**Kick-off: pipe inspection snake robot**

Plant maintenance crews must look inside process pipes that they can open only at one end. They need a modular, wheeled snake robot that drives in on a tether and sends back a live picture.

**Where it works**
- Drained pipes of 100 to 125 mm bore. Drips occur, immersion does not. Weld beads stand up to 3 mm into the bore.
- Level runs, upright runs, and 90° elbows with a centreline radius of 1.5 bores, in any plane.
- It goes in through the gap left by a removed pipe spool, 850 mm long.

**What it does**
- Reaches 20 m from the entry, at 5 m/min or more on the level.
- Shows the pipe ahead by its own light, and carries a further sensor of 50 g at the nose.
- Weighs 2.2 kg at most, without tether, so that one person can place it.
- Runs on 12 V, measured at the robot.

**When things go wrong**
- The operator's stop button ends all motion but leaves the picture on.
- If power fails, the robot keeps its grip on the wall and stays where it is, in an upright pipe too.
- A dead robot is hauled out backwards by its tether. Allow for a pull of 110 N.
- A damaged outer skin must be changed without unplugging anything inside.

**Making it**
We build ten a year in our own small precision workshop, so no moulds will be made. The shop cannot sinter nylon, and its gear hobber feeds straight across the work only.

Please come back with a layout, the forces at each driven axis, and a plain verdict on each point above, shortfalls included.

**Design reasoning**

## What the pipe asks

The upright run sets the forces. Four links at 305 g, two end modules at 156 g and a centre module at 416 g make 1.95 kg. That is my estimate, above the 1.75 kg I budgeted, so I size with the heavier figure. With the 50 g sensor the weight is 19.6 N.

The 100 mm bore sets the cross-section, the 125 mm bore sets the reach of the grip, and the elbow limits the length of any rigid piece.

## Gripping two opposite walls

| Question | Chosen | Alternative | Why it loses |
|---|---|---|---|
| Grip | Links fold into a V, wheels on the joint axes | One body with sprung wheel arms | A 32 mm high body leaves (100 − 32)/2 = 34 mm above and below, too little for a 45 mm wheel |
| Number of Vs | Two, with a twist joint between | One | Nothing grips while the V lets go to turn into an elbow's plane |
| Link pitch | 120 mm | 90 mm | At a 50° slope it spans 90 sin 50° + 45 = 114 mm, short of 125 |
| Bend drive | Worm | Spur gears only | The wall can drive them back, so each joint needs a brake |
| Structure | Metal frame, loose skins | Bearings in the skins | Changing a skin would strip the joint |

With 45 mm wheels and 120 mm pitch, the links slope 27° in a 100 mm bore and 42° in 125 mm. The apex joints fold 100°, enough for 137 mm.

In the tightest elbow the robot follows the outer wall, and each joint bends 2 asin(60/177.5) = 40°. The feet must bend one way for the V and the other way here, so they get 100° both ways. The twist joint turns ±165° to bring the Vs into the elbow's plane.

## Four kinds of driven axis

**Wheels.** A flat 26 mm gearmotor sits inside each wheel. It gives 0.1 N m, so six wheels pull 6 × 0.1/0.0225 = 27 N. The rim runs on its own two 30 × 37 bearings, and a floating coupling passes torque alone.

**Bend joints.** One link's moment about the apex gives the foot force: 0.9 N m/(0.12 cos 27°) = 8.4 N at 100 mm. Feet and apexes together press with 8 × 8.4 = 67 N, which holds 34 N at a friction of 0.5. An N20 gearmotor drives a one-start worm on 36 teeth, then a pinion of 18, an idler and a gear of 66, 132:1 in all. At rated load the worm asks 0.28/(36 × 0.28) = 0.028 N m, and the motor gives 0.05.

A torsion spring in the train yields one degree at the joint for 0.08 N m. An apex wheel on a 3 mm bead straightens its joint by about 3.2°, which adds 0.26 N m instead of jamming. A cone clutch slips at 0.48 N m. After 11 % of gear losses the drive can thus give 1.55 N m at the joint. Forced from outside, the losses add, and the joint gives way at 0.48 × 66/18/0.89 = 2.0 N m, so a dead robot's grip yields to a haul.

**Head and tail tilt.** These use the same drive. Head and sensor ask about 0.156 × 9.81 × 0.04 + 0.05 × 9.81 × 0.08 = 0.1 N m.

**Twist.** A V still open for a 125 mm bore would have its two links 40 mm off the roll axis on average, and ask 0.61 × 9.81 × 0.04 = 0.24 N m. It is flattened before it turns, and asks less. The motor gives 0.1 × 68/13 × 0.95 = 0.5 N m. A slip clutch at 1.3 N m guards its gearbox, and lugs on the frames guard the wires.

## Metal inside, resin outside

Ten robots a year means bar, plate and printing.

| Pieces | Material | Process | What it asks of the shape |
|---|---|---|---|
| Skins, covers, bosses, motor guard, tail and port caps | Resin | Resin printed, painted | Even walls, drains, one side for supports |
| Worm housings, gear plates, cable pivots, spines, end frames, brackets, gear arms, roll frames, camera carrier | Aluminium 6061-T6 | Milled | Cutter radii; bearing seats bored together |
| Drums, lids, rims | Aluminium 6061-T6 | Turned | Seats in one chucking |
| Joint gears | 42CrMo4 | Turned, hobbed, nickel-plated | Free run-out for the hob |
| Pinion shafts, idlers | Stainless 420 | Hobbed, hardened, ground | Plain ground fits |
| Worms; worm wheels | Stainless 303; phosphor bronze | Turned; hobbed | Wheel cut straight through, then run in |
| Roll gear; roll nut | Phosphor bronze | Hobbed; turned | Raised friction lands; a pressing lip |
| Spring hubs, roll hub, roll shaft, tow eye, sensor post | Stainless 303 | Turned | Diameters that step from the ends |
| Wheel hubs | Stainless 303 | Sawn from square bar, broached | A plain square |
| Motor plates | Aluminium 7075-T6 | Cut from sheet, milled | Seats from one side |
| Torsion springs | Stainless 301 | Wire bent | Legs along the axis |
| Couplings; window | Acetal; PC | Cut from sheet | Flat outlines |
| Clutch washers, roll spring | Hard stainless 301 | Cut from strip | Flat outlines |

Bearings, motors, disc springs, magnets, tread rings, camera and lamps are bought.

## Twenty metres of thin copper

The tether has six twisted pairs of 0.14 mm². Six cores feed the motors, two the logic, two the data line and two the video. Twelve motors at 0.2 A take 2.4 A. A core has 2.6 Ω with its twist, so three out and three back lose 2.4 × 1.73 = 4.2 V. The operator's box makes this up. The stop button cuts the motor rail alone, so the picture stays.

Inside, two wire bundles run from board to board through hollow pivots, with a loose loop in each wheel drum to take the joint's travel. The tether's strength member ends in a steel tow eye screwed into the tail's worm housing, so the plug stays slack.

## Wired first, dressed last

The roll joint is built first, then the frame grows outward: wheel unit, bend drive, pivots, sensors, plugs. Everything but the board on the tail's cap is plugged up in the open. Link shells then rise from below past the finished joints. So do the drive covers of head and tail, which a bead of silicone holds, for the wheel bars the way to any screws there. The head and tail skins slide on from their ends. An open gate in the geared cheek lets each skin pass the axle; a boss closes it. For service the same steps run backwards. The worm wheels are wearing parts.

## Verdict on each target

| Target | Verdict |
|---|---|
| 100 to 125 mm bore | Met with both Vs in one plane; away from the wheels, the tightest spot is 0.8 mm, at the link bosses in 100 mm. Twisted poses are to be tested |
| 3 mm beads | To be tested. In 100 mm the centre module has 3.7 mm, but the link bosses pass by only 0.1 mm while their wheel rides over the bead. They must come down from 3 mm proud to the 1.4 mm of the end bosses, which leaves 1.1 mm. Head and tail must be tilted up about 10° |
| Upright runs | To be tested. 27 N against 19.6 N, or up to 22.1 N with the wheel brakes, but 20 m of tether adds 2.9 N in copper alone, plus insulation and drag. The tether's full weight must go into this sum before the trial; if the total passes 27 N, the wheels need stronger motors |
| Elbows, any plane | To be tested; missed in upright pipe above the entry, where one V cannot hold. The link bosses next to the centre module turn on a 33 mm radius beside 22.5 mm wheels, so in 100 mm it must be lifted more than 10 mm off the wall before it twists |
| 20 m reach | Supply worked out without the brakes; tether drag to be tested |
| 5 m/min | Met: 44 rpm gives 6.2 m/min |
| Picture, 50 g sensor | Camera and two 0.5 W lamps are fitted; how well they show a dark pipe is to be tested. Weight met: the window is only taped on and can carry nothing, so a steel post, which is also the camera carrier's screw, passes through it and ends in an M2.5 thread 2 mm ahead of the head. The sensor bends the post's M2 core with 0.49 N × 20 mm = 9.8 N mm, or 29 MPa, where the steel yields at some 200. The sensor's lead has no way in yet, and a thick sensor hides a corner of the picture; both wait for the choice of sensor |
| 850 mm gap | Met: 748 mm stretched, which leaves 102 mm for the sensor and the tether's plug and bend |
| 2.2 kg | To be checked: 1.95 kg by estimate, and the brakes may take all of the 0.25 kg left |
| 12 V at the robot | To be checked with the brakes, whose release current comes on top of the 2.4 A |
| Stop ends motion, keeps the picture | Picture met. Motion missed in upright pipe, where the robot creeps until the tether, if from above, holds it |
| Grip without power | To be tested. The worm locks above a flank friction of 0.067; fresh grease may fall to 0.06, and then gearbox drag must help with 0.8 N mm at rated load, which has to be measured |
| Stays put without power | Missed in upright pipe. The wheels have no brake; shorted motors slow the robot to a creep and the tether holds it, if from above. Each wheel drive needs a spring brake that the motor rail releases only while that wheel is driven, within the 0.25 kg still free, and that slips before a haul strips its gears |
| 110 N haul | To be proof-pulled; missed by estimate in 20 m of upright 125 mm pipe. With the joints giving way at 2.0 N m in 125 mm it needs 89 N of friction plus 20 N of weight, nearly all of the 110 N. In 20 m of upright pipe the tether's copper adds 2.9 N and takes it just past that, as would 0.25 kg of brakes unless they slip before the tyres. So the bend clutches must be set lower, and the joints' peak worked out anew; the eye sees 110/7.7 = 14 MPa |
| Skin change | Met for links, head and centre module. Screws inside the roll joint could not be reached, so the front hood's go in from outside, with a short hexagon key; the head's drive cover is cut from its silicone and drawn out downward past the wheel. The further sensor comes off its post first, and its lead needs a plug ahead of the window, or one inside must be pulled. Missed for the tail, where one lead is unplugged and the tether comes off its eye: its board and socket need a seat on its end frame, so that the skin slides off over them |
| Drips | To be tested: the boards are varnished before they go in, with their sockets masked, but the gears are open and most joints in the skin are not sealed |
| Ten a year, no moulds | Met: skins are printed in resin and metal is machined, cut or bent, so the shop moulds and sinters nothing, and all hobbed gears, worm wheels included, are cut straight across |

Two more points stay open. While one V turns in an upright pipe, the other has to hold alone. Its three wheels pull 13 N at rated torque against 19.6 N, and the lifted centre module takes its inner foot off the wall, so the tether must help, which it can only from above. Above a bottom entry the robot may fall on the crew: that opening needs a catch with a slot for the tether, and how a braked V grips with two wheels has to be worked out. Half the robot held out level asks an estimated 1.37 N m of an inner joint, above its rated 0.9 and below its peak of 1.55. The brakes can add 0.25/6 × 9.81 × (0.12 + 0.24) = 0.15 N m, and clutches set lower cut the peak, so this lift is to be tested.

The brakes, the catch, the lower link bosses and the tail's new seat are not yet in the model that follows, where motor and wires fill the drums and leave the brakes no room. They hold up its release, and so does a trial without power in an upright pipe. First the catch must stop a 2.25 kg dummy dropped 20 m.

design.py (build123d, millimetres) builds the pieces and their assembly, and ends with product, the parts list, where each made piece names the folder of its shop programs. Its other words: bodies: what moves as one, the first standing still; joins: how the copies of a body hold; joints: a tree, each at 0 in the pose drawn; couples: gears, screws, belts and cables; rolls: how it runs on the floor; springs: their two ends; cables: drawn only; order: each copy with the way it comes from, and how far; show: about six seconds of the product at work; stands: false if it is held, hung or bolted down; along: threaded on before the wire is fixed; yearly: how many are made in a year; spec: the ratings, loads, sizes and flows of such a product; drives: what moves each axis; tools: tool points with their payload. Part 1 of 4:

FILE: design.py
"""Modular pipe inspection robot: head, two clamping Vs, a rolling centre module and a tail, on six driven wheels.

A forked module (head, link, tail) has its origin on the axis of its fork, its body along -y and its gears on +x.
A wheel unit has its origin in the middle of its wheel, and its bracket along +y.
The metal frame carries both bearings of every joint, the nodes, the sensors and the camera. It is joined and plugged up first, and the yellow skins go on over it.
Turned pieces lie along z; where they sit on a cross axis, their z is the module's x.
"""

import functools
import math

from build123d import *


# ---------------------------------------------------------------- chain
PITCH = 120  # axis to axis, in links and centre module
WHEEL_D = 45
RISE = 47.5  # slope of the links
HEAD_TILT = 5.5
FOLD, OVERSTRETCH = 100, 20  # a joint's bend from straight; an apex the other way
ROLL_RANGE = 165

# ---------------------------------------------------------------- skin
HALF_W, HALF_H, CORNER_R, WALL = 28.5, 16, 8, 2  # the section of links, head and tail
BAY_W, BAY_H = HALF_W - WALL, HALF_H - WALL
FORK_X = (-24.5, 23)  # inner faces of the cheeks
FORK_Y, CHEEK_ROOT, GUARD_Y, GUARD_X = -23.1, -26.3, -14, 13.2
FRONT_WALL_X = 11.3
LINK_END, LINK_TOP, LINK_CHEEK_R, LINK_STEP_Y, LINK_STEP = -86, 7.5, 11.5, -66, 0.4
HUMP_X, HUMP_END = (-26, 23.5), -49
COVER_Z, COVER_GAP = LINK_TOP - WALL, 0.25
RAIL_Z, RAIL_X = 1.5, 20.5
FLANK_SCREWS_Y, FLANK_SCREW_Z = [-54.5 - 8.5 * i for i in range(4)], 4.2
BELLY_HOLES_Y, BELLY_HOLE_X = [-40 - 10 * i for i in range(5)], -23
BELLY_SEAT_Z = -0.5
NOSE_X, NOSE_Y = (-14.6, 13.2), -74.5  # opening for the bracket
LED_WINDOW = (19.5, -65)
END_LENGTH, END_CHEEK_R, END_ROOF_Y = 70, 13, -21
WINDOW_SIZE, WINDOW_T, GASKET_T, LEDGE = (52.6, 28.2, 6.2), 1.5, 1, 2
WINDOW_Y = 0.1 - END_LENGTH
WINDOW_SEAT = WINDOW_Y + WINDOW_T + GASKET_T  # the gasket is double-sided acrylic foam tape, which bonds the window to its ledge
NUB_X, NUB_Z, NUB_W = 25.7, 6, 3  # two nubs key the window, or the tail cap, in the mouth
MOUTH_SIZE = (WINDOW_SIZE[0] - 2 * LEDGE, WINDOW_SIZE[1] - 2 * LEDGE + 0.8, 5)
LINK_BOSS, END_BOSS, BOSS_BORE = (22, 3), (20.2, 1.4), 19.4
GATE_Y, GATE_GAP = -7.6, 0.15  # the geared cheek is open past the joint's sensor, and its boss fills that gate
CHEEK_SCREW = (-45.2, 8.8)
CENTRE_W, CENTRE_Z, CENTRE_WALL = 27, (-7, 23), 1.6
FRONT_COVER_Y, REAR_COVER_Y = (-17, -3), (-14.5, 2.4)  # the rear half has its own axes, turned about z
CENTRE_POSTS = [(-20, 7), (20, 7)]
GUARD_SIZE, GUARD_LIP = ((-CENTRE_W, -16.5), (-39.9, -14.9), (-15, 13)), 0.5
GUARD_BEVEL, GUARD_RAMP = (8, 5.5), (5, 2.5)  # they pass a 3 mm weld bead in a 100 mm bore
GUARD_SCREW, GUARD_SEAT, GUARD_WINDOW = (-30, -5.4), -15.5, ((-21.5, -16.5), (7.5, 11))
PORT_Y, PORT_SIZE, PORT_SCREW_Y, PORT_Z = -58, (17, 9), -63.5, (7.2, 9.6)

# ---------------------------------------------------------------- gears
MODULE, PRESSURE_ANGLE, BACKLASH = 0.5, 20, 0.05
JOINT_TEETH = 66
IDLER_TEETH, PINION_TEETH, WORM_WHEEL_TEETH = 26, 18, 36
ROLL_TEETH, ROLL_PINION_TEETH, ROLL_SHIFT = 68, 13, 0.25  # the pinion's profile is shifted out by so many modules, the gear's in
TRAIN_ANGLE = 7  # the line of joint gear, idler and pinion rises so much
IDLER_R = MODULE * (JOINT_TEETH + IDLER_TEETH) / 2
SPRING_R = IDLER_R + MODULE * (IDLER_TEETH + PINION_TEETH) / 2
IDLER_AT, SPRING_AT = [(-r * math.cos(math.radians(TRAIN_ANGLE)), r * math.sin(math.radians(TRAIN_ANGLE))) for r in (IDLER_R, SPRING_R)]
SPRING_Y, SPRING_Z = SPRING_AT
WORM_D, WORM_X, WORM_LEAD = 7, -12.5, math.pi * MODULE  # one start, right hand
WORM_Z = SPRING_Z - (MODULE * WORM_WHEEL_TEETH + WORM_D) / 2
LEAD_ANGLE = math.degrees(math.atan(MODULE / WORM_D))  # under 5 degrees: the worm is the joint's brake
WORM_TIP_D, WORM_GROOVE_TIP = 7.8, 0.33  # its tips pass the bore of its bearings
WORM_WHEEL_TIP_D = 18.8  # its tips pass the worm's nearer bearing
GEAR_X = (13, 16.6)

# ---------------------------------------------------------------- bearings: bore, outside, width, flange
PIVOT_BEARING, WHEEL_BEARING, FLANGE_T = (7, 11, 3, 12.2), (30, 37, 4, 0), 0.6
CABLE_BEARING, CABLE_FLANGE_T = (10, 15, 4, 16.5), 0.8
ROLL_BEARING, MOTOR_BEARING = (10, 15, 4, 0), (5, 8, 2.5, 0)  # the second on each side of a worm and of the roll pinion
WHEEL_BEARINGS_X = (-7, 1.95)
MAGNET_D, MAGNET_T, MAGNET_EDGE = 6, 2.5, 0.2  # the angle sensors' standard magnet; solid, for the steel bearing round it draws off part of its field
WIRE_SLEEVE, SLEEVE_HOLE_D = (4, 3), 3.8  # silicone tube that lines a wire hole
BUS_SLEEVE, BUS_HOLE_D = (7, 6), 6.8  # the same for the bus, whose plugs pass the hole end on before the slit tube goes in
DOWEL_D, DOWEL_L = 2, 6  # m6, drawn at its upper size; half of it is pressed into the worm housing
PIVOT_JOURNAL, MOTOR_JOURNAL, END_FLOAT = PIVOT_BEARING[0] - 0.01, MOTOR_BEARING[0] - 0.02, 0.1  # they slide into their bearings; the end float of worm and roll pinion
TIGHT, SNUG = 0.02, 0.01  # so much under size: the wheel bearings' seats and the holes for the larger pins; the small bearings' seats

# ---------------------------------------------------------------- wheel unit
BRACKET_H, BRACKET_SLOT, RING_X = 11, 7.5, (-24, -21)
BRACKET_X, BRACKET_FRONT, BRACKET_TAIL, BRACKET_HEEL = (-14, 12.7), 23, 52, 44
BRACKET_SCREWS = [(x, 27 + 6 * i) for x in (9, -9) for i in range(3)]
CENTRE_PIN_Y, CENTRE_PIN_D, CENTRE_RECESS = 35.5, 5, (11, 0.6)
ARM_X, ARM_R, ARM_TAIL_X, ARM_END, ARM_H, ARM_INDEX_ANGLE = (9.2, BRACKET_X[1]), 16, 6, 44, BRACKET_SLOT - 0.015, 105
ARM_DOWELS, ARM_DOWEL_L, ARM_BEVELS = [(BRACKET_SCREWS[0][0], y) for y in (30, 42)], 8, (1.3, 2.5)  # pressed into the bracket from below; the tail's inner and outer corner
GEAR_SEAT_D, GEAR_SEAT_X, GEAR_SCREW_R = 27, 15, 8
GEAR_SCREWS = [(GEAR_SCREW_R * math.cos(math.radians(a)), GEAR_SCREW_R * math.sin(math.radians(a))) for a in (0, 120, 240)]
DRUM_SCREWS, DRUM_SLOT = [(9.5, 6.8), (9.5, -6.8)], (7, 3, 4)  # the wire slot's width, inner end and depth
WHEEL_MOTOR_D, WHEEL_MOTOR_X, WHEEL_MOTOR_SCREW_R, WHEEL_SHAFT_END = 26, (-17.5, 4), 8.5, 10
MOTOR_SHAFT_D, MOTOR_SHAFT_FLAT, D_HOLE_PLAY, D_HOLE_FLOAT = 3, 2.5, 0.04, 0.1  # what runs in bearings of its own floats on the shaft
TREAD_ROOT, TREAD_W, TREAD_PITCH = 39, 3.6, 4.5
TREADS_X = [TREAD_PITCH * i for i in (-1, 0, 1)]
COUPLING_X, COUPLING_D, LUG_W, LUG_R, NOTCH_W, NOTCH_R, NOTCH_X = (7.3, 8.8), 36.4, 4, 19.5, 4.3, 19.7, 7.1
WHEEL_HUB_W, WHEEL_HUB_X, WHEEL_HUB_SCREW_X, WHEEL_HUB_ROOM = 6, (6, 10.5), 8.3, 9
LID_D, LID_PITCH, LID_THREAD, DRUM_THREAD, LID_PEG_R = 28, 0.5, (0.5, 4.5), (0, 6), 11

# Turned profiles: (diameter, z, chamfer), outside and inside, each with z rising.
DRUM = ([(29.4, -21, 1.4), (29.4, -8), (31.6, -8, 0.2), (31.6, -7), (30, -7), (30, 6, 0.3)],
        [(15.02, -21, 0.3), (15.02, -20), (20, -20), (20, -17.7), (26.5, -17.7), (26.5, -1), (27.5, -1), (27.5, DRUM_THREAD[0]), (LID_D, DRUM_THREAD[0]), (LID_D, DRUM_THREAD[1])])
DRUM_LID = ([(LID_D, LID_THREAD[0], 0.2), (LID_D, LID_THREAD[1]), (27.3, LID_THREAD[1]), (27.3, 6), (31.6, 6), (31.6, 7, 0.2)],
            [(26.1, LID_THREAD[0]), (26.1, WHEEL_MOTOR_X[1]), (6.2, WHEEL_MOTOR_X[1]), (6.2, 5.6), (WHEEL_HUB_ROOM, 5.6), (WHEEL_HUB_ROOM, 7)])  # screwed in against the drum's end with 3 N m
RIM = ([(41.6, -7.5), (43.4, -6.8), (43.4, 7), (41, 8.7)],
       [(37 - TIGHT, -7.5, 0.3), (37 - TIGHT, -3), (35.4, -3), (35.4, WHEEL_BEARINGS_X[1]), (37 - TIGHT, WHEEL_BEARINGS_X[1]), (37 - TIGHT, 8.7, 0.3)])
JOINT_GEAR = ([(34, GEAR_X[0]), (34, GEAR_X[1]), (21, GEAR_X[1]), (21, 19.6, 0.3), (8.4, 19.6), (8.4, 20)],
              [(GEAR_SEAT_D, GEAR_X[0], 0.3), (GEAR_SEAT_D, GEAR_SEAT_X), (2, GEAR_SEAT_X), (2, 17.9), (7, 17.9), (7, 20, 0.2)])
PIVOT_CAP, PIVOT_SCREW_Z = ([(13.6, -30), (15, -29.3), (15, -HALF_W)], [(0, -30), (0, -HALF_W)]), 5.9
SENSOR_PIVOT = ([(PIVOT_JOURNAL, 18, 0.3), (PIVOT_JOURNAL, 23), (8.4, 23), (8.4, 23.9)],
                [(2.2, 18), (2.2, 18.9), (4, 18.9), (4, 21), (6.1, 21), (6.1, 23.9)])  # its screw lies under the magnet

# ---------------------------------------------------------------- bend drive; only the gear plate's edges are seen
PLATE_X, PLATE_Y, PLATE_R = (17.6, 20.6, FORK_X[1]), (-41, -26, -17.8), 11.5
PLATE_SCREWS_Y, BAR_SCREW_Z = (-36.5, -30.2), -9.7
PLATE_DOWELS, BAR_HEEL = [(-40.8, BAR_SCREW_Z), (-26.3, -7.4)], (13, -42.6)
FOOT_SCREW, FOOT_DOWELS = (4, BAR_SCREW_Z), [(-0.3, BAR_SCREW_Z), (8.3, BAR_SCREW_Z)]  # an M4 and two dowels hold a spine or an end frame on the worm housing
PIVOT_X, PIVOT_R, PIVOT_STEP, PIVOT_FOOT_TOP = (-27, -24.4), 10, (-26, 5.3), -2  # the cable pivot's arm, inside the plain cheek
JOURNAL_D, JOURNAL_BORE, JOURNAL_SHOULDER, JOURNAL_END = CABLE_BEARING[0] - 0.02, 7.8, 11.2, RING_X[0] + CABLE_BEARING[2]
JOURNAL_ROOT = RING_X[0] - 0.15  # the cable bearing floats by so much; the sensor bearing locates the joint
PIVOT_GROOVE_W, PIVOT_GROOVE_X, PIVOT_GROOVE_RISE, PIVOT_GROOVE_RAMP = 5, -25.6, 1.5, (-22, -10)  # it rises over the foot
PIVOT_SLEEVE, PIVOT_SLEEVE_L = (8, 7), 5  # a slit silicone tube that lines the journal
PIVOT_FOOT_SCREW, PIVOT_DOWELS = (-31.75, -4.2), [(-37.2, -4.2), (-26.4, -4.2)]
BAR_Y, BAR_Z, POST_X, POST_R = (-39.7, -24.5), (-BAY_H, -5.5), (-22.2, -18.1), 7.2
WORM_WALL_X, WORM_WALL_Y, WORM_WALL_TOP = -7.5, -27, -3.4
WORM_BORE, WORM_BORE_END, WORM_LIP_D = MOTOR_BEARING[1] + TIGHT, -25.3, 7.1  # one bore takes both outer rings, between its lip and the motor plate
FLOOR_SCREWS, FLOOR_PEG_D = [(-19.7, -28.5), (-4, -28.5)], 1.8
MOTOR_PLATE_T, MOTOR_PLATE_H, MOTOR_PLATE_SCREW, N20_SCREW, N20_BOSS_D = 2, 9.6, 7.8, 4.5, 4
MOTOR_PILOT, MOTOR_RELIEF = (WORM_BORE, 1.1), (6.8, 0.8)  # diameter and floor: the plate is piloted on the nearer bearing, and clears its inner ring
MOTOR_Y = BAR_Y[0] - MOTOR_PLATE_T
# The clutch: a disc spring presses the worm wheel on a cone of the hub, through a washer that the hub's flats turn. Both faces run in the gear grease.
# It slips at 22.4 mm x friction x force: 0.48 N m takes 360 N at a friction of 0.06 and 180 N at 0.12, of the 410 N that the spring has.
WORM_WHEEL_X, CONE_D, CONE_ANGLE, CONE_X = (-13.8, -10.8), 9.5, 20, (-13.5, -10.4)
WASHER_D, WASHER_T, DISC_H, NUT_T, KEY_PLAY = 16.2, 0.6, 0.75, 2, 0.2
WASHER_X = WORM_WHEEL_X[0] - WASHER_T
DISC_X = WASHER_X - DISC_H
HUB_END, HUB_D, HUB_FLATS, HUB_THREAD, HUB_PITCH, HUB_FLANGE_X = -20.5, 8, 7.1, (-17.5, -14.7), 0.75, -8.25
CONE = [(CONE_D + 2 * math.tan(math.radians(CONE_ANGLE)) * (x - WORM_WHEEL_X[0]), x) for x in (*CONE_X, *WORM_WHEEL_X)]
WORM_THREAD, WORM_D_HOLE, WORM_NECK_D = (4.6, 11.3), (6.3, 10.3), 5.6  # from the motor's face
WORM_BEARINGS_Z = (MOTOR_PILOT[1], WORM_BORE_END - MOTOR_Y - MOTOR_BEARING[2])
WORM_NECKS, WORM_END = (WORM_BEARINGS_Z[0] + MOTOR_BEARING[2], WORM_BEARINGS_Z[1] - END_FLOAT), WORM_BEARINGS_Z[1] + MOTOR_BEARING[2]
WORM = ([(MOTOR_JOURNAL, WORM_BEARINGS_Z[0], 0.2), (MOTOR_JOURNAL, WORM_NECKS[0]), (WORM_NECK_D, WORM_NECKS[0]), (WORM_NECK_D, WORM_THREAD[0]), (WORM_TIP_D, WORM_THREAD[0]),
         (WORM_TIP_D, WORM_THREAD[1]), (WORM_NECK_D, WORM_THREAD[1]), (WORM_NECK_D, WORM_NECKS[1]), (MOTOR_JOURNAL, WORM_NECKS[1]), (MOTOR_JOURNAL, WORM_END, 0.3)],
        [(3.2, WORM_BEARINGS_Z[0]), (3.2, WORM_D_HOLE[0]), (0, WORM_D_HOLE[0]), (0, WORM_END)])
SPRING_HUB = ([(PIVOT_JOURNAL, HUB_END, 0.2), (PIVOT_JOURNAL, HUB_THREAD[0]), (7.6, HUB_THREAD[0]), (HUB_D, -17.3), (HUB_D, CONE_X[0]), *CONE[:2], (17.6, CONE_X[1], 0.3),
               (17.6, HUB_FLANGE_X, 0.2), (11, HUB_FLANGE_X), (11, 8.9, 0.3)],
              [(6.1, HUB_END), (6.1, HUB_END + 2.7), (0, HUB_END + 2.7), (0, -1.8), (5.3, -1.8), (5.3, -1.1), (5.5, -1.1), (5.5, 8.9, 0.3)])
WORM_WHEEL = ([(WORM_WHEEL_TIP_D, x) for x in WORM_WHEEL_X], CONE[2:])
HUB_BUSH = ([(5.5, -1.1, 0.3), (5.5, 8.9)], [(4, -1.1), (4, 8.9, 0.2)])
SPRING_FLANGE = ([(17.8, -7.8, 0.2), (17.8, 12, 0.2)], [(16.2, -7.8, 0.3), (16.2, 9), (6, 9), (6, 12, 0.3)])  # its skirt backs the coils as they open
PINION_SHAFT = ([(3.97, -1, 0.3), (3.97, 9), (6.03, 9, 0.3), (6.03, 12), (7.4, 12), (7.4, 12.9), (10, 12.9), (10, 16.7), (7.7, 16.7), (7.7, 17), (PIVOT_JOURNAL, 17), (PIVOT_JOURNAL, 20, 0.3)],
                [(0, -1), (0, 20)])  # hardened, like the idler
IDLER = ([(14, GEAR_X[0]), (14, 16.7), (7, 16.7), (7, 17.5)], [(5, GEAR_X[0], 0.3), (5, 17.5, 0.3)])
IDLER_PIN = ([(6.4, 12.2, 0.2), (6.4, 12.9), (4.96, 12.9), (4.96, PLATE_X[0]), (4.025, PLATE_X[0]), (4.025, 22.8, 0.3)], [(0, 12.2), (0, 22.8)])
SPRING_WIRE, SPRING_COIL_R, SPRING_COILS, SPRING_PITCH, SPRING_BEND_R, SPRING_LEG, SPRING_X = 1.8, 6.75, 7, 1.9, 2, 2.1, -6.25  # 5.8 N mm a degree
SPRING_TIPS = [(SPRING_COIL_R, side * SPRING_BEND_R, SPRING_X + coils * SPRING_PITCH + side * (SPRING_BEND_R + SPRING_LEG)) for side, coils in ((-1, 0), (1, SPRING_COILS))]
SPRING_HOLE_D = 1.85
SENSOR_SIZE, SENSOR_SCREW, SENSOR_SEAT_X, SENSOR_PAD_W = (18.4, 11.5, 0.8), 7.25, 25.6, 13  # the joint's sensor lies on a pad of the gear plate
RIBBON_GROOVE_X, RIBBON_GROOVE_Z, RIBBON_GROOVE_W = 22, -1.6, 3  # in the gear plate, for that sensor's lead

# ---------------------------------------------------------------- spine, boards, head and tail
TONGUE_X, TONGUE_START, TONGUE_H, TONGUE_LEAD_IN = (-11.5, ARM_TAIL_X - 0.1), 24, BRACKET_SLOT - 0.045, 0.5  # 0.06 of play with the bracket screwed onto its gear arm
TONGUE_SHOULDER = ARM_END + 0.3
DECK_X, DECK_Z, DECK_END = 10.5, (2.2, COVER_Z - 0.1), -74.5
FOOT_X, FOOT_Y, FOOT_Z, RISER_Y = (-2.5, DECK_X), -46, 0.2 - BAY_H, -43.1
PORT_D, PORT_AT, PORT_PAD_Z = 5, (-2.8, -57.6), 6.2  # way to the node's programming pads; the pad for the cap's screw
NODE_SIZE, NODE_HOLES, NODE_POST_D = (28.6, 19.4, 1.2), [(-6.2, -7.2), (6.2, 7.2)], 4.4
NODE_IN_LINK, NODE_IN_END = (8.3, -61.3, -1), (8.3, -45, 3.7)  # its sockets face the floor of a link, and the mouth of head and tail
NODE_PLUGS = {"fork logic": (-11.2, 4.3), "spring sensor": (-11.2, -5.6), "bracket logic": (-5.6, 4.3), "wheel": (0, 4.9), "spare": (0, -4.9),
              "joint sensor": (5.6, 1.6), "bend": (5.5, -4.7), "fork motor": (11.1, 5.4), "bracket motor": (11.1, -3.4)}
SOCKET_H = 6.3  # JST SH, upright, with its plug in
MASTER_SIZE, MASTER_HOLES, MASTER_AT = (30, 23, 1.2), [(11.3, -8.3), (-11.8, 3.6)], (9, -64.4, 0)
MASTER_PLUGS = {"tether": (-5.6, -8), "bus": (-5.6, -2.5)}
TOW_D, TOW_SHOULDER, TOW_EYE_Y, TOW_EYE_D, TOW_THREAD = 5, (6, -57), -73, 2.5, (BAR_Y[0] - 1, BAR_Y[0] + 6)
TOW_EYE = ([(TOW_D, TOW_EYE_Y - 3, 0.5), (TOW_D, TOW_SHOULDER[1] - 1), TOW_SHOULDER, (TOW_SHOULDER[0], FOOT_Y), (4, FOOT_Y), (4, TOW_THREAD[1], 0.4)], [(0, TOW_EYE_Y - 3), (0, TOW_THREAD[1])])
TOW_NOTCH = (FOOT_SCREW[0] + TOW_D / 2 + 0.5, FOOT_SCREW[1] + TOW_D / 2 + 0.5)  # in the master's corner
CARRIER_Y, CARRIER_SCREW, CAMERA_SCREWS = (-62.5, -60), (17.5, -6.5), [(-3.1, 8.9), (-3.1, -8.9)]
SENSOR_POST_D, SENSOR_POST_FLATS, SENSOR_POST_Y, SENSOR_POST_THREAD = 6, 5, -2 - END_LENGTH, (CARRIER_Y[1] - 1, CARRIER_Y[0] + 6)  # it ends 2 mm ahead of the shell
SENSOR_POST = ([(SENSOR_POST_D, SENSOR_POST_Y, 0.3), (SENSOR_POST_D, CARRIER_Y[0]), (2, CARRIER_Y[0]), (2, SENSOR_POST_THREAD[1], 0.3)], [(0, SENSOR_POST_Y), (0, SENSOR_POST_THREAD[1])])
END_WEB_Y, END_BASE_Y, END_BASE_TOP, END_LIP_Y = (-44.6, -41.5), -43.2, -6.3, -62  # the end frame
END_ARM_X, END_ARM_KNEE, END_ARM_TOP = (10.3, CARRIER_SCREW[0] + 2.2), CARRIER_SCREW[0] - 2.2, CARRIER_SCREW[1] + 2.2
LENS_D, LAMPS, LAMP_SIZE, HOOD_Y = 14, [(-14, 5.6), (14, 5.6)], 12, (-67.8, -67)
SOCKET_AT = (-13, 3.6)  # M8 tether socket
CAP_LUG, CAP_LUG_D, CAP_SEAT = (-22, CARRIER_SCREW[1]), 4.2, 1.2 - END_LENGTH  # the tail cap is screwed to this lug of the shell, and to the end frame

# ---------------------------------------------------------------- roll joint
# The roll hub is screwed to the front frame and holds both bearings; the roll shaft is a hollow bolt that clamps their inner rings to the rear frame.
# The gear is a slip clutch on that hub: a ring nut bends a flat spring, which the hub's flats turn, and this presses the gear's lands on the hub's face.
# It slips at 27.3 mm x friction x force: 1.3 N m takes 600 N at a friction of 0.08, and the spring gives that at 0.2 mm and 640 MPa.
# A lug on each frame stops the joint before the wires are overtwisted, wherever the gear has slipped to.
ROLL_FLANGE_X, ROLL_FLANGE_BACK = 25.2, -7.8
ROLL_FLANGE_Z, ROLL_FLANGE_FOOT, ROLL_FLANGE_KNEE = (-15, 13.5), 17, -8  # the lower corners are cut back to pass a 3 mm weld bead in a 100 mm bore
FRONT_FACE, REAR_FACE = -5.4, -4.3
ROLL_WINDOW = [(-7.3, -12.5), (3, -12.5), (3, -19.3), (-7.3, -19.3)]
ROLL_WIRE_Y, FRAME_SLEEVE_L, SHAFT_SLEEVE_Y = -15.9, 5, (-12.5, 12.5)
ROLL_SCREWS, ROLL_MOTOR_ANGLE = [(x, z) for x in (-6, 6) for z in (-10.7, 10.7)], 10
STOP_R, STOP_ANGLE, STOP_SLANT, STOP_H, ROLL_DOWEL_Z = (16.2, 19), 13, 12, 2.4, -12  # the lugs meet at 180 - 13 degrees
ROLL_R = MODULE * (ROLL_TEETH + ROLL_PINION_TEETH) / 2
ROLL_MOTOR_AT = (-ROLL_R * math.cos(math.radians(ROLL_MOTOR_ANGLE)), ROLL_R * math.sin(math.radians(ROLL_MOTOR_ANGLE)))
ROLL_MOTOR_Y = ROLL_FLANGE_BACK - MOTOR_PLATE_T
ROLL_FINGER_Y, ROLL_FINGER_X, ROLL_SLOT_X = (0.1, 2.6), -15.2, -20.5  # the rear frame reaches round the gear, and holds a bearing on each side of the pinion
ROLL_PINION_BORE = MOTOR_BEARING[1] + TIGHT  # the far outer ring is bonded in it, flush with the finger, and keeps pinion and near bearing against the motor plate
REAR_POSTS, REAR_FLANGE_TOP = [CENTRE_POSTS[1], (-9, 15)], 17.5
ROLL_GEAR_Y, ROLL_BEARINGS_Y, ROLL_PILOT_D = (0.25, 3.8), (-7.7, -0.2), 17.5
ROLL_HUB_D, ROLL_SEAT_D, ROLL_FLATS, ROLL_LANDS_Y, ROLL_RELIEF = 29.6, 20, 18.4, (-1.4, 1.1), 0.4
ROLL_SPRING_D, ROLL_SPRING_T, ROLL_SPRING_BEND, ROLL_NUT_PITCH, ROLL_NUT_PEG_R = 28.4, 0.8, 0.2, 0.5, 11.8
ROLL_WEB_Y, ROLL_NUT_Y = (ROLL_LANDS_Y[0] + ROLL_RELIEF, ROLL_LANDS_Y[1] - ROLL_RELIEF), (ROLL_LANDS_Y[1] + ROLL_SPRING_T - ROLL_SPRING_BEND, ROLL_GEAR_Y[1])
ROLL_HUB = ([(ROLL_PILOT_D - 0.03, -7.7, 0.3), (ROLL_PILOT_D - 0.03, FRONT_FACE), (ROLL_HUB_D, FRONT_FACE, 0.2), (ROLL_HUB_D, ROLL_LANDS_Y[0]), (ROLL_SEAT_D, ROLL_LANDS_Y[0]), (ROLL_SEAT_D, 3.8, 0.3)],
            [(15 - SNUG, -7.7, 0.3), (15 - SNUG, -3.7), (13.8, -3.7), (13.8, -0.2), (15 - SNUG, -0.2), (15 - SNUG, 3.8, 0.3)])
ROLL_GEAR = ([(ROLL_HUB_D, ROLL_LANDS_Y[0]), (ROLL_HUB_D, ROLL_GEAR_Y[0]), (34.75, ROLL_GEAR_Y[0]), (34.75, ROLL_GEAR_Y[1])],
             [(26.8, ROLL_LANDS_Y[0]), (26.8, ROLL_WEB_Y[0]), (ROLL_SEAT_D + 0.05, ROLL_WEB_Y[0]), (ROLL_SEAT_D + 0.05, ROLL_WEB_Y[1]), (26.4, ROLL_WEB_Y[1]), (26.4, ROLL_LANDS_Y[1]),
              (ROLL_SPRING_D + 0.4, ROLL_LANDS_Y[1]), (ROLL_SPRING_D + 0.4, ROLL_GEAR_Y[1])])
ROLL_NUT = ([(21.4, ROLL_NUT_Y[0]), (21.4, ROLL_NUT_Y[0] + ROLL_RELIEF), (27, ROLL_NUT_Y[0] + ROLL_RELIEF), (27, ROLL_NUT_Y[1])], [(ROLL_SEAT_D, y) for y in ROLL_NUT_Y])
ROLL_SPACER = ([(11.58, 0, 0.2), (11.58, 3.5, 0.2)], [(10.02, 0, 0.2), (10.02, 3.5, 0.2)])
ROLL_THREAD, ROLL_KEY = (8.3, 12.3), (7, -4.7)  # M10 x 0.75; a hexagon socket and its end
ROLL_SHAFT = ([(11.6, -9.2, 0.3), (11.6, -7.7), (9.99, -7.7), (9.99, ROLL_THREAD[1], 0.5)], [(BUS_HOLE_D, -9.2), (BUS_HOLE_D, ROLL_THREAD[1], 0.3)])
ROLL_PINION_TEETH_Z, ROLL_PINION_BEARINGS_Z = (5.7, 9.6), (MOTOR_PILOT[1], ROLL_FINGER_Y[0] - ROLL_MOTOR_Y)  # from the motor's face
ROLL_NECKS = (ROLL_PINION_BEARINGS_Z[0] + MOTOR_BEARING[2], ROLL_PINION_BEARINGS_Z[1] - END_FLOAT)
ROLL_PINION_Z = (ROLL_PINION_BEARINGS_Z[0], ROLL_PINION_BEARINGS_Z[1] + MOTOR_BEARING[2])
ROLL_PINION = ([(MOTOR_JOURNAL, ROLL_PINION_Z[0], 0.2), (MOTOR_JOURNAL, ROLL_NECKS[0]), (5.45, ROLL_NECKS[0]), (5.45, ROLL_PINION_TEETH_Z[0]), (7.75, ROLL_PINION_TEETH_Z[0]),
                (7.75, ROLL_PINION_TEETH_Z[1]), (5.45, ROLL_PINION_TEETH_Z[1]), (5.45, ROLL_NECKS[1]), (MOTOR_JOURNAL, ROLL_NECKS[1]), (MOTOR_JOURNAL, ROLL_PINION_Z[1], 0.2)], [(0, z) for z in ROLL_PINION_Z])

THREAD_PITCH = {1.6: 0.35, 2: 0.4, 2.5: 0.45, 4: 0.7, 10: 0.75}  # ISO metric coarse; M10 is fine
PILOT_D, SMALL_PILOT_D = 1.6, 1.3  # for 1.9 and 1.6 thread-forming screws in resin
X, Y, Z = Vector(1, 0, 0), Vector(0, 1, 0), Vector(0, 0, 1)
CUT, KEEP = Mode.SUBTRACT, Mode.INTERSECT


# ================================================================ features
def outline(*corners):
    """A sketch through corners (u, v) or (u, v, radius)."""
    with BuildSketch(mode=Mode.PRIVATE) as sketch:
        with BuildLine():
            Polyline(*[c[:2] for c in corners], close=True)
        make_face()
        for u, v, radius in (c for c in corners if len(c) == 3):
            fillet(sketch.vertices().sort_by_distance((u, v, 0))[0], radius)
    return sketch.sketch


def panel(us, vs, radius=0):
    """A rectangle between two values of each axis."""
    return outline(*[(u, v, radius) if radius else (u, v) for u, v in ((us[0], vs[0]), (us[1], vs[0]), (us[1], vs[1]), (us[0], vs[1]))])


def centred(width, height, radius, less=0):
    return panel((less - width / 2, width / 2 - less), (less - height / 2, height / 2 - less), radius - less)


def discs(d, *centres):
    with BuildSketch(mode=Mode.PRIVATE) as sketch:
        with Locations(*(centres or [(0, 0)])):
            Circle(d / 2)
    return sketch.sketch


def double_d(d, flats):
    """A round with two flats, toward +y and -y."""
    return discs(d) & panel((-d, d), (-flats / 2, flats / 2))


def slab(axis, sketch, span, mode=Mode.ADD):
    """Extrudes a sketch over a span of one axis. Its (u, v) are (y, z) for X, (x, z) for Y and (x, y) for Z."""
    plane = {"X": Plane.YZ.offset(span[0]), "Y": Plane.XZ.offset(-span[0]), "Z": Plane.XY.offset(span[0])}[axis]
    extrude(sketch.moved(plane.location), amount=span[1] - span[0], dir={"X": X, "Y": Y, "Z": Z}[axis], mode=mode)


def block(xs, ys, zs, mode=Mode.ADD):
    slab("Z", panel(xs, ys), zs, mode)


def chamfered(profile):
    """The corners (radius, z) of a turned profile, with its chamfers drawn in."""
    corners = [Vector(p[0] / 2, p[1]) for p in profile]
    points = []
    for i, (p, corner) in enumerate(zip(profile, corners)):
        if len(p) == 2:
            points.append(corner)
            continue
        for j in (i - 1, i + 1):
            points.append(corner + (corners[j] - corner).normalized() * p[2] if 0 <= j < len(corners) else None)
    return points


def contours(profile):
    """Outside and inside of a turned piece as (radius, z); a chamfer at an end runs into the end face."""
    sides = []
    for side, toward in zip(profile, (-1, 1)):
        points = chamfered(side)
        for end in (0, -1):
            if points[end] is None:
                points[end] = Vector(side[end][0] / 2 + toward * side[end][2], side[end][1])
        sides.append([(round(p.X, 4), round(p.Y, 4)) for p in points])
    return sides


def spin(points, plane=Plane.XY, mode=Mode.ADD):
    """Revolves corners (radius, z) about a plane's z."""
    revolve(outline(*points).moved(plane.location * Plane.XZ.location), Axis(plane.origin, plane.z_dir), mode=mode)


def turned(profile):
    outside, inside = contours(profile)
    spin(outside + inside[::-1])


def hole(at, along, d, depth, sink=0, ream=False):
    """A drilled or reamed hole, with a 90 degree countersink of that diameter."""
    return {"at": Vector(at), "along": along, "d": d, "depth": depth, "sink": sink, "ream": ream, "tap": 0}


def seat(at, along, d, depth, lead_in=0.3):
    """A reamed hole with a chamfer at its mouth."""
    return hole(at, along, d, depth, round(d + 2 * lead_in, 1), ream=True)


def tapped(at, along, size, length, depth=None):
    """A tapped hole: full thread over length, and the core drilled on to depth."""
    return hole(at, along, round(size - THREAD_PITCH[size], 2), depth or length + 3 * THREAD_PITCH[size]) | {"tap": size, "length": length}


def dowel_seat(at, along):
    """Takes half of a dowel, pressed in."""
    return seat(at, along, DOWEL_D, DOWEL_L / 2 + 0.6, 0.2)


def dowel_hole(at, along, depth):
    """Slides over a dowel."""
    return seat(at, along, DOWEL_D + TIGHT, depth, 0.2)


def drill(holes):
    for h in holes:
        r, mouth = h["d"] / 2, h["sink"] / 2
        wall = [(mouth, 0), (r, mouth - r)] if mouth else [(r, 0)]
        if h["tap"]:
            wall = [(h["tap"] / 2, 0), (h["tap"] / 2, h["length"]), (r, h["length"])]
        spin([(0, 0), *wall, (r, h["depth"]), (0, h["depth"] + 0.6 * r)], Plane(h["at"], z_dir=h["along"]), CUT)


def toothed(teeth, turn=0.0, shift=0.0):
    """An involute gear's outline, with a tooth at the angle turn."""
    pitch = MODULE * teeth / 2
    base, root, tip = pitch * math.cos(math.radians(PRESSURE_ANGLE)), pitch + (shift - 1.25) * MODULE, pitch + (shift + 1) * MODULE
    thickness = MODULE * (math.pi / 2 + 2 * shift * math.tan(math.radians(PRESSURE_ANGLE))) - BACKLASH
    involute = lambda r: math.tan(math.acos(base / r)) - math.acos(base / r)
    half = lambda r: thickness / (2 * pitch) + involute(pitch) - involute(max(r, base))
    start, edges = max(root, base), []
    for k in range(teeth):
        middle = math.radians(turn) + 2 * math.pi * k / teeth
        at = lambda r, side, more=0: Vector(r, 0).rotate(Axis.Z, math.degrees(middle + more + side * half(r)))
        for side in (-1, 1):
            edges.append(Edge.make_three_point_arc(at(start, side), at((2 * start + tip) / 3, side), at(tip, side)))
            if root < start:
                edges.append(Edge.make_line(at(root, side), at(start, side)))
        edges += [Edge.make_line(at(tip, -1), at(tip, 1)), Edge.make_line(at(root, 1), at(root, -1, 2 * math.pi / teeth))]
    return Face(Wire(edges))


def cut_teeth(teeth, span, shift=0.0):
    """Leaves teeth on a turned blank over a span of z."""
    slab("Z", Face(Wire.make_circle(MODULE * teeth / 2 + 2), [toothed(teeth, shift=shift).outer_wire()]), span, CUT)


# ================================================================ skin: printed in tough resin for want of sintered nylon
def cheek(radius, top, *rear):
    """A forked module from the side: round about the joint, widening to the section's height, then on through the corners rear."""
    def tangent(y, z):
        angle = math.atan2(z, y) - math.copysign(math.acos(radius / math.hypot(y, z)), z)
        return radius * math.cos(angle), radius * math.sin(angle)

    upper, lower = (GUARD_Y, top), (GUARD_Y, -HALF_H)
    with BuildSketch(mode=Mode.PRIVATE) as sketch:
        add(outline(tangent(*upper), upper, *rear, lower, tangent(*lower)))
        Circle(radius)
    return sketch.sketch


def cheek_gate(rising, gap=0):
    """The part of the geared cheek that is its boss's, so that the shell passes the joint's sensor: from behind, or rising from below.."""
    far = HALF_H + 1
    return outline((gap, -far), (far, -far), (far, far), *([(GATE_Y + gap, far), (GATE_Y + gap, gap), (gap, gap)] if rising else [(gap, far)]))


def cheek_features(floor_screws, rising):
    """Room for the cable pivot's arm and the joint's sensor, and the floor screws, alike in links, head and tail."""
    block((PIVOT_X[0] - 0.1, PIVOT_X[1] + 0.15), (BAR_Y[0] - 3.3, END_CHEEK_R), (-PIVOT_R - 0.1, PIVOT_R + 0.1), CUT)
    slab("X", discs(1.8, (0, PIVOT_SCREW_Z), (0, -PIVOT_SCREW_Z)), (-HALF_W, PIVOT_X[0]), CUT)
    slab("X", discs(BOSS_BORE) + cheek_gate(rising), (FORK_X[1], HALF_W), CUT)
    drill([hole((x, y, -HALF_H), Z, 2.7, WALL + 0.5, 5.8) for x, y in floor_screws])


def plate_slot(z):
    """The slot through which the gear plate's edge shows."""
    block((PLATE_X[0] - 0.2, PLATE_X[1] + 0.2), (PLATE_Y[0] - 0.3, 0), (z, HALF_H + 1), CUT)


def hump(wall=0):
    """The bulge over the bend drive; with wall, the room in it."""
    top, front, rear = HALF_H - wall, BAR_Y[1] + 0.15 if wall else FORK_Y, HUMP_END + wall
    with BuildPart(mode=Mode.PRIVATE) as body:
        slab("X", outline((front, 0), (front, top, 7.5 - wall), (rear + 2, top, 7 - wall), (rear - 1, LINK_TOP - 1), (rear - 1, 0)), (HUMP_X[0] + 0.75 * wall, HUMP_X[1] - 0.75 * wall))
        if not wall:
            fillet([e for end in body.faces().filter_by(Axis.X) for e in end.edges() if e.center().Z > LINK_TOP + 1 or e.center().Y > front - 0.1], 3.4)
    return body.part


@functools.cache
def link_body():
    """A link's hollow skin, before it is parted into shell and cover."""
    low = LINK_TOP - LINK_STEP
    with BuildPart(mode=Mode.PRIVATE) as body:
        slab("Y", centred(2 * HALF_W, 2 * HALF_H, CORNER_R), (LINK_END, LINK_CHEEK_R))
        slab("X", cheek(LINK_CHEEK_R, LINK_CHEEK_R, (HUMP_END + 4, LINK_CHEEK_R, 5), (HUMP_END - 1.5, LINK_TOP, 3), (LINK_STEP_Y, LINK_TOP), (LINK_STEP_Y, low),
                        (LINK_END, low, 1.8), (LINK_END, -HALF_H, 1.8)), (-HALF_W, HALF_W), KEEP)
        slab("Z", outline((-HALF_W, 20), (-HALF_W, LINK_END, 2), (HALF_W, LINK_END, 2), (HALF_W, 20)), (-HALF_H, HALF_H), KEEP)
        for side in (-1, 1):  # soft upper edges of the low half
            slab("Y", outline((side * (HALF_W - 1.3), LINK_TOP), (side * HALF_W, LINK_TOP), (side * HALF_W, LINK_TOP - 1.3)), (LINK_END, HUMP_END - 3), CUT)
        block(FORK_X, (FORK_Y, 20), (-BAY_H, HALF_H), CUT)
        block((HUMP_X[0] + 1.5, FORK_X[1]), (FORK_Y - 3, 20), (LINK_TOP, HALF_H), CUT)
        slab("Z", outline((FORK_X[0], FORK_Y), (PLATE_X[0] - 4, FORK_Y), (PLATE_X[0], GUARD_Y - 3), (PLATE_X[0], GUARD_Y), (FORK_X[1], GUARD_Y), (FORK_X[1], 20), (FORK_X[0], 20)), (-HALF_H, 0), CUT)
        add(hump())
        slab("X", outline((HUMP_END + 1, LINK_TOP - 1), (HUMP_END + 1, LINK_TOP + 4), (HUMP_END - 0.6, LINK_TOP, 4), (HUMP_END - 5, LINK_TOP), (HUMP_END - 5, LINK_TOP - 1)),
             (HUMP_X[0] + 2, HUMP_X[1] - 2))  # blend behind the hump
        with BuildPart() as bulge:  # over the worm wheel
            slab("Y", outline((FORK_X[0], -6), (WORM_X + 3.5, -6, 4), (WORM_X + 3.5, 9, 4), (FORK_X[0], 9)), (FORK_Y - 2, FORK_Y + 1.5))
            fillet(bulge.faces().sort_by(Axis.Y)[-1].edges().sort_by(Axis.X)[1:], 1.4)
        slab("Z", outline((NOSE_X[1], LINK_END + 1), (NOSE_X[1], LINK_END - 8.5), (NOSE_X[1] + 1.2, LINK_END - 8.5), (NOSE_X[1] + 3.5, LINK_END + 1)), (-HALF_H, low - 0.5))
        with BuildPart(mode=CUT):  # the bay
            slab("Y", centred(2 * BAY_W, 2 * BAY_H, CORNER_R - WALL), (LINK_END + WALL, FORK_Y + 1))
            block((-BAY_W, BAY_W), (LINK_END, 0), (COVER_Z, HALF_H), CUT)
            add(hump(WALL - 0.2))
            block((-BAY_W, FORK_X[0]), (CHEEK_ROOT, 0), (-HALF_H, HALF_H), CUT)
            block((FORK_X[1], BAY_W), (CHEEK_ROOT, 0), (-HALF_H, HALF_H), CUT)
            block((FORK_X[0], FRONT_WALL_X), (BAR_Y[1] + 0.15, 0), (-HALF_H, HALF_H), CUT)
            slab("X", discs(MODULE * WORM_WHEEL_TEETH + 2.2, SPRING_AT), (WORM_X - 3, WORM_X + 2.3))
            slab("X", discs(MODULE * IDLER_TEETH + 2.2, IDLER_AT), (FRONT_WALL_X, PLATE_X[0]))
        plate_slot(0)
        block((PLATE_X[0], FORK_X[1]), (CHEEK_ROOT, 0), (0, HALF_H), CUT)
        block(NOSE_X, (LINK_END - 10, NOSE_Y), (-HALF_H, HALF_H), CUT)
    return body.part


def cover_plan(gap):
    w, (left, right) = BAY_W - gap, (FORK_X[0] + gap, FORK_X[1] - gap)
    end, root = LINK_END + WALL + gap, CHEEK_ROOT - gap
    return outline((-w, end), (w, end), (w, root), (right, root), (right, 0), (left, 0), (left, root), (-w, root))


def make_link_shell():
    screws = [(BELLY_HOLE_X, y) for y in BELLY_HOLES_Y[1:]]
    with BuildPart() as shell:
        add(link_body())
        slab("Z", cover_plan(0), (COVER_Z, HALF_H + 1), CUT)
        block((-BAY_W - 0.01, BAY_W), (HUMP_END - 3, CHEEK_ROOT), (LINK_CHEEK_R, HALF_H + 1), CUT)
        block((-BAY_W, BAY_W), (CHEEK_ROOT - 1, 0), (LINK_CHEEK_R, HALF_H + 1), CUT)
        cheek_features(FLOOR_SCREWS[:1], rising=True)
        block((PIVOT_X[0] - 0.1, PIVOT_X[1] + 0.15), (BAR_Y[0] - 0.3, END_CHEEK_R), (0, HALF_H), CUT)  # the shell rises past the arm
        slab("X", discs(2.1, CHEEK_SCREW), (-HALF_W, -BAY_W + 0.1), CUT)
        slab("Z", discs(FLOOR_PEG_D, FLOOR_SCREWS[1]), (-BAY_H, 2 - BAY_H))  # peg that clocks the worm housing
        for x, y in screws:  # pillars for the cover
            slab("Z", outline((-BAY_W - 0.3, y - 3.1), (x + 3.1, y - 3.1, 3), (x + 3.1, y + 3.1, 3), (-BAY_W - 0.3, y + 3.1)), (-12, RAIL_Z))
            slab("Z", discs(6.2, (x, y)), (-BAY_H - 0.3, -11))
        slab("Z", discs(4.1, *screws), (-HALF_H, BELLY_SEAT_Z), CUT)
        slab("Z", discs(2.2, *screws), (BELLY_SEAT_Z, RAIL_Z), CUT)
        slab("Z", discs(3.4, (BELLY_HOLE_X, BELLY_HOLES_Y[0]), (-BELLY_HOLE_X, BELLY_HOLES_Y[-1])), (-HALF_H, -10), CUT)  # drains
        drill([hole((HALF_W, y, FLANK_SCREW_Z), -X, 1.7, WALL + 0.2, 2.9) for y in FLANK_SCREWS_Y])
        slab("X", discs(2, (-19, 5.5), (-19, -8.5)), (-HALF_W, PIVOT_X[0]), CUT)  # small holes in the plain cheek
        slab("Z", discs(2.4, (25.6, -19)), (8.5, HALF_H), CUT)
    return shell.part


def make_link_cover():
    rail_y = (LINK_END + WALL + COVER_GAP, HUMP_END + 2)
    with BuildPart() as cover:
        add(link_body())
        slab("Z", cover_plan(COVER_GAP), (COVER_Z, HALF_H + 1), KEEP)
        block((PLATE_X[1], HALF_W), (CHEEK_ROOT - 1, 0), (0, HALF_H + 1), CUT)
        block((COVER_GAP - BAY_W, -RAIL_X), rail_y, (RAIL_Z, COVER_Z + 0.1))
        block((PIVOT_X[0] + 0.15, HUMP_X[0]), (BAR_Y[0], CHEEK_ROOT - COVER_GAP), (COVER_Z, LINK_CHEEK_R))  # over the cable pivot's arm
        block((PIVOT_X[0] + 0.15, FORK_X[0] + 0.5), (CHEEK_ROOT - 1, BAR_Y[1] - COVER_GAP), (LINK_TOP + 1.1, LINK_CHEEK_R))
        slab("X", discs(4.4, CHEEK_SCREW), (0.02 - BAY_W, -RAIL_X - 1.5))
        slab("X", discs(PILOT_D, CHEEK_SCREW), (-BAY_W, -RAIL_X - 1.5), CUT)
        block((RAIL_X + 1, BAY_W - 0.02), rail_y, (RAIL_Z, COVER_Z + 0.1))
        slab("Z", outline((-9, -53, 1.5), (9, -53, 1.5), (9, -70), (NOSE_X[1], NOSE_Y), (NOSE_X[1], LINK_END), (NOSE_X[0], LINK_END), (NOSE_X[0], NOSE_Y), (-9, -70)), (0, HALF_H), CUT)
        block((LED_WINDOW[0] - 1.7, LED_WINDOW[0] + 1.7), (LED_WINDOW[1] - 2.5, LED_WINDOW[1] + 2.5), (0, HALF_H), CUT)
        slab("Z", discs(PILOT_D, *[(BELLY_HOLE_X, y) for y in BELLY_HOLES_Y[1:]]), (RAIL_Z, COVER_Z + 0.6), CUT)
        slab("X", discs(SMALL_PILOT_D, *[(y, FLANK_SCREW_Z) for y in FLANK_SCREWS_Y]), (RAIL_X + 1, BAY_W), CUT)
        slab("Z", discs(2.4, (24.6, -40)), (8.5, HALF_H), CUT)
    return cover.part


def motor_room(more):
    """Round the bend motor, seen from its end."""
    left, right, top = WORM_X - 6 - more, WORM_X + 6 + more, WORM_Z + 5 + more
    return outline((left, -BAY_H), (right, -BAY_H), (right, top, 3.2 + more), (left, top, 1.8 + more / 2))


def nubs(more=0):
    """Both keys in the mouth, seen from its front."""
    return [panel(sorted((side * (NUB_X - more), side * (BAY_W + 0.3))), (NUB_Z - NUB_W / 2 - more, NUB_Z + NUB_W / 2 + more)) for side in (-1, 1)]


def window_outline():
    return centred(*WINDOW_SIZE) - nubs(0.2)

def make_end_shell():
    (x, z), r, lug_y, ring = CAP_LUG, CAP_LUG_D / 2, (CARRIER_Y[1], CARRIER_Y[1] + 4.4), CARRIER_Y[0] - 0.2
    with BuildPart() as shell:
        slab("Y", centred(2 * HALF_W, 2 * HALF_H, CORNER_R), (-END_LENGTH, END_CHEEK_R))
        fillet(shell.faces().sort_by(Axis.Y)[0].edges(), 1)
        slab("X", cheek(END_CHEEK_R, HALF_H, (-END_LENGTH, HALF_H), (-END_LENGTH, -HALF_H)), (-HALF_W, HALF_W), KEEP)
        slab("Z", outline((FORK_X[0], END_ROOF_Y), (GUARD_X - 3, END_ROOF_Y), (GUARD_X, GUARD_Y - 3), (GUARD_X, GUARD_Y), (FORK_X[1], GUARD_Y), (FORK_X[1], 20), (FORK_X[0], 20)), (-HALF_H, HALF_H), CUT)
        with BuildPart(mode=CUT):  # the bay
            slab("Y", centred(2 * BAY_W, 2 * BAY_H, CORNER_R - WALL), (ring, 0))
            block((-BAY_W, FORK_X[0]), (CHEEK_ROOT, 0), (-HALF_H, HALF_H), CUT)
            block((FORK_X[1], BAY_W), (CHEEK_ROOT, 0), (-HALF_H, HALF_H), CUT)
        slab("Y", centred(*MOUTH_SIZE), (-END_LENGTH, ring), CUT)
        slab("Y", centred(*WINDOW_SIZE, less=-0.2) - nubs(), (-END_LENGTH, WINDOW_SEAT), CUT)
        slab("Y", motor_room(0.4), (WINDOW_SEAT + 1.3, ring), CUT)
        plate_slot(0)
        cheek_features(FLOOR_SCREWS, rising=False)
        slab("Y", outline((x + r, z + r, 2), (-BAY_W - 0.2, z + r), (-BAY_W - 0.2, z - r), (x + r, z - r, 2)), lug_y)  # lug for the tail cap
        slab("Y", discs(PILOT_D, CAP_LUG), lug_y, CUT)
    return shell.part


def make_drive_cover():
    """Closes head and tail toward their wheel. It rises between worm housing and wheel, and a bead of silicone holds it."""
    with BuildPart() as cover:
        slab("X", outline((BAR_Y[1], -BAY_H), (FORK_Y + 1.1, -BAY_H), (FORK_Y + 1.1, -6.8), (FORK_Y, -5), (FORK_Y, BAY_H), (BAR_Y[1], BAY_H)), (FORK_X[0] + COVER_GAP, FRONT_WALL_X))
        slab("X", panel((BAR_Y[1], FORK_Y + 1.1), (-6, 11)), (WORM_X - 4.5, WORM_X + 3.5))
        slab("Y", centred(2 * BAY_W, 2 * BAY_H, CORNER_R - WALL, COVER_GAP), (BAR_Y[1], 0), KEEP)
        slab("X", discs(MODULE * WORM_WHEEL_TEETH + 2.2, SPRING_AT), (WORM_X - 3, WORM_X + 2.3), CUT)
        block((WORM_X - 3, WORM_X + 2.3), (BAR_Y[1], BAR_Y[1] + 0.4), (SPRING_Z, BAY_H), CUT)  # passes the worm wheel as it rises
    return cover.part


def socket_flat(play, u=0, v=0):
    """What is left of an M8 panel socket's thread by the flat that keeps it from turning."""
    return panel((u - 3.5 - play, u + 5), (v - 5, v + 5))


def make_tail_cap():
    """Closes the tail's mouth, and carries the tether socket and the master board."""
    face, screws = 0.2 - END_LENGTH, (CAP_LUG, CARRIER_SCREW)
    posts = [(MASTER_AT[0] + u, -v) for u, v in MASTER_HOLES]
    with BuildPart() as cap:
        slab("Y", window_outline(), (face, WINDOW_SEAT))
        slab("Y", discs(CAP_LUG_D, *screws), (WINDOW_SEAT, CARRIER_Y[1]))
        slab("Y", discs(4.4, *posts), (WINDOW_SEAT, MASTER_AT[1]))
        slab("Y", discs(2.2, *screws), (face, CARRIER_Y[1]), CUT)
        slab("Y", discs(4.3, *screws), (face, CAP_SEAT), CUT)
        slab("Y", discs(PILOT_D, *posts), (face + 0.8, MASTER_AT[1]), CUT)
        slab("Y", discs(8.3, SOCKET_AT) & socket_flat(0.15, *SOCKET_AT), (face, WINDOW_SEAT), CUT)
        slab("Y", discs(TOW_D + 0.6, FOOT_SCREW), (face, WINDOW_SEAT), CUT)
    return cap.part


def boss(d, height, radius, top, rising):
    """The round cap over a joint's sensor, with the part of the cheek that fills the gate."""
    spigot = BOSS_BORE / 2 - GATE_GAP
    with BuildPart() as cap:
        slab("Z", (cheek(radius, top, (FORK_Y, top), (FORK_Y, -HALF_H)) & cheek_gate(rising, GATE_GAP)) - discs(2 * spigot - 0.1), (FORK_X[1], HALF_W))
        slab("X", centred(2 * HALF_H, 2 * HALF_W, CORNER_R), (-HALF_H, HALF_H), KEEP)
        spin([(0, HALF_W + height), (d / 2, HALF_W + height, 0.7), (d / 2, HALF_W), (spigot, HALF_W), (spigot, HALF_W - 0.7),
              (BOSS_BORE / 2 - 1.3, HALF_W - 0.7), (BOSS_BORE / 2 - 1.3, HALF_W + height - 1.2), (0, HALF_W + height - 1.2)])
    return cap.part


def make_link_boss():
    return boss(*LINK_BOSS, LINK_CHEEK_R, LINK_CHEEK_R, rising=True)


def make_end_boss():
    return boss(*END_BOSS, END_CHEEK_R, HALF_H, rising=False)


def make_port_cap():
    with BuildPart() as cap:
        with BuildSketch(Plane.XY.offset(DECK_Z[1])):
            with Locations((0, PORT_Y)):
                Ellipse(PORT_SIZE[0] / 2, PORT_SIZE[1] / 2)
        extrude(amount=PORT_Z[1] - DECK_Z[1])
        slab("Z", discs(7, (0, PORT_SCREW_Y)), (DECK_Z[1], PORT_Z[0]))
        slab("Z", discs(7.4, (0, PORT_SCREW_Y)), (PORT_Z[0], PORT_Z[1]), CUT)
        slab("Z", discs(4.3, (0, PORT_SCREW_Y)), (DECK_Z[1], PORT_Z[1]), CUT)
        slab("Z", discs(7.4, (0, PORT_SCREW_Y)), (DECK_Z[1], PORT_PAD_Z), CUT)
    return cap.part


def centre_section(wall=0):
    w, (low, top) = CENTRE_W - wall, (CENTRE_Z[0], CENTRE_Z[1] - wall)
    right = [(w, low), (w, 13.5 - 0.45 * wall, 3 - wall), (16 - 0.4 * wall, top, 7 - wall)]
    return outline(*right, *[(-c[0], *c[1:]) for c in right[::-1]])


def centre_cover(cover, ys, posts, blend=0):
    """A hood, open below and toward the roll joint, with a notch for the bracket; blend rounds the edges of its closed end."""
    slab("Y", centre_section(), ys)
    if blend:
        fillet(cover.faces().sort_by(Axis.Y)[0].edges().sort_by(Axis.Z)[1:], blend)
    slab("Y", centre_section(CENTRE_WALL), (ys[0] + CENTRE_WALL, ys[1]), CUT)
    block(NOSE_X, (ys[0], ROLL_FLANGE_BACK), (CENTRE_Z[0], BRACKET_H + 1), CUT)
    slab("Y", discs(4.6, *posts), (ys[0] + 1, ROLL_FLANGE_BACK))


def make_front_cover():
    with BuildPart() as cover:
        centre_cover(cover, FRONT_COVER_Y, CENTRE_POSTS)
        slab("Y", discs(2.2, *CENTRE_POSTS), (FRONT_COVER_Y[0], ROLL_FLANGE_BACK), CUT)
        block((-CENTRE_W, CENTRE_W), (FRONT_COVER_Y[0], FRONT_COVER_Y[0] + 0.7), (CENTRE_Z[0], CENTRE_Z[0] + 3.5), CUT)
        block((4, 11), (FRONT_COVER_Y[0] + 2.5, FRONT_COVER_Y[0] + 6), (19, CENTRE_Z[1]), CUT)  # vent
    return cover.part


def make_rear_cover():
    with BuildPart() as cover:
        centre_cover(cover, REAR_COVER_Y, REAR_POSTS, blend=1.4)
        block((CENTRE_WALL - CENTRE_W, NOSE_X[0]), (REAR_COVER_Y[0], ROLL_FLANGE_BACK), (CENTRE_Z[0], ROLL_MOTOR_AT[1] + 6.5), CUT)  # way for the roll motor
        slab("Y", discs(2.2, *REAR_POSTS), (REAR_COVER_Y[0], ROLL_FLANGE_BACK), CUT)
    return cover.part
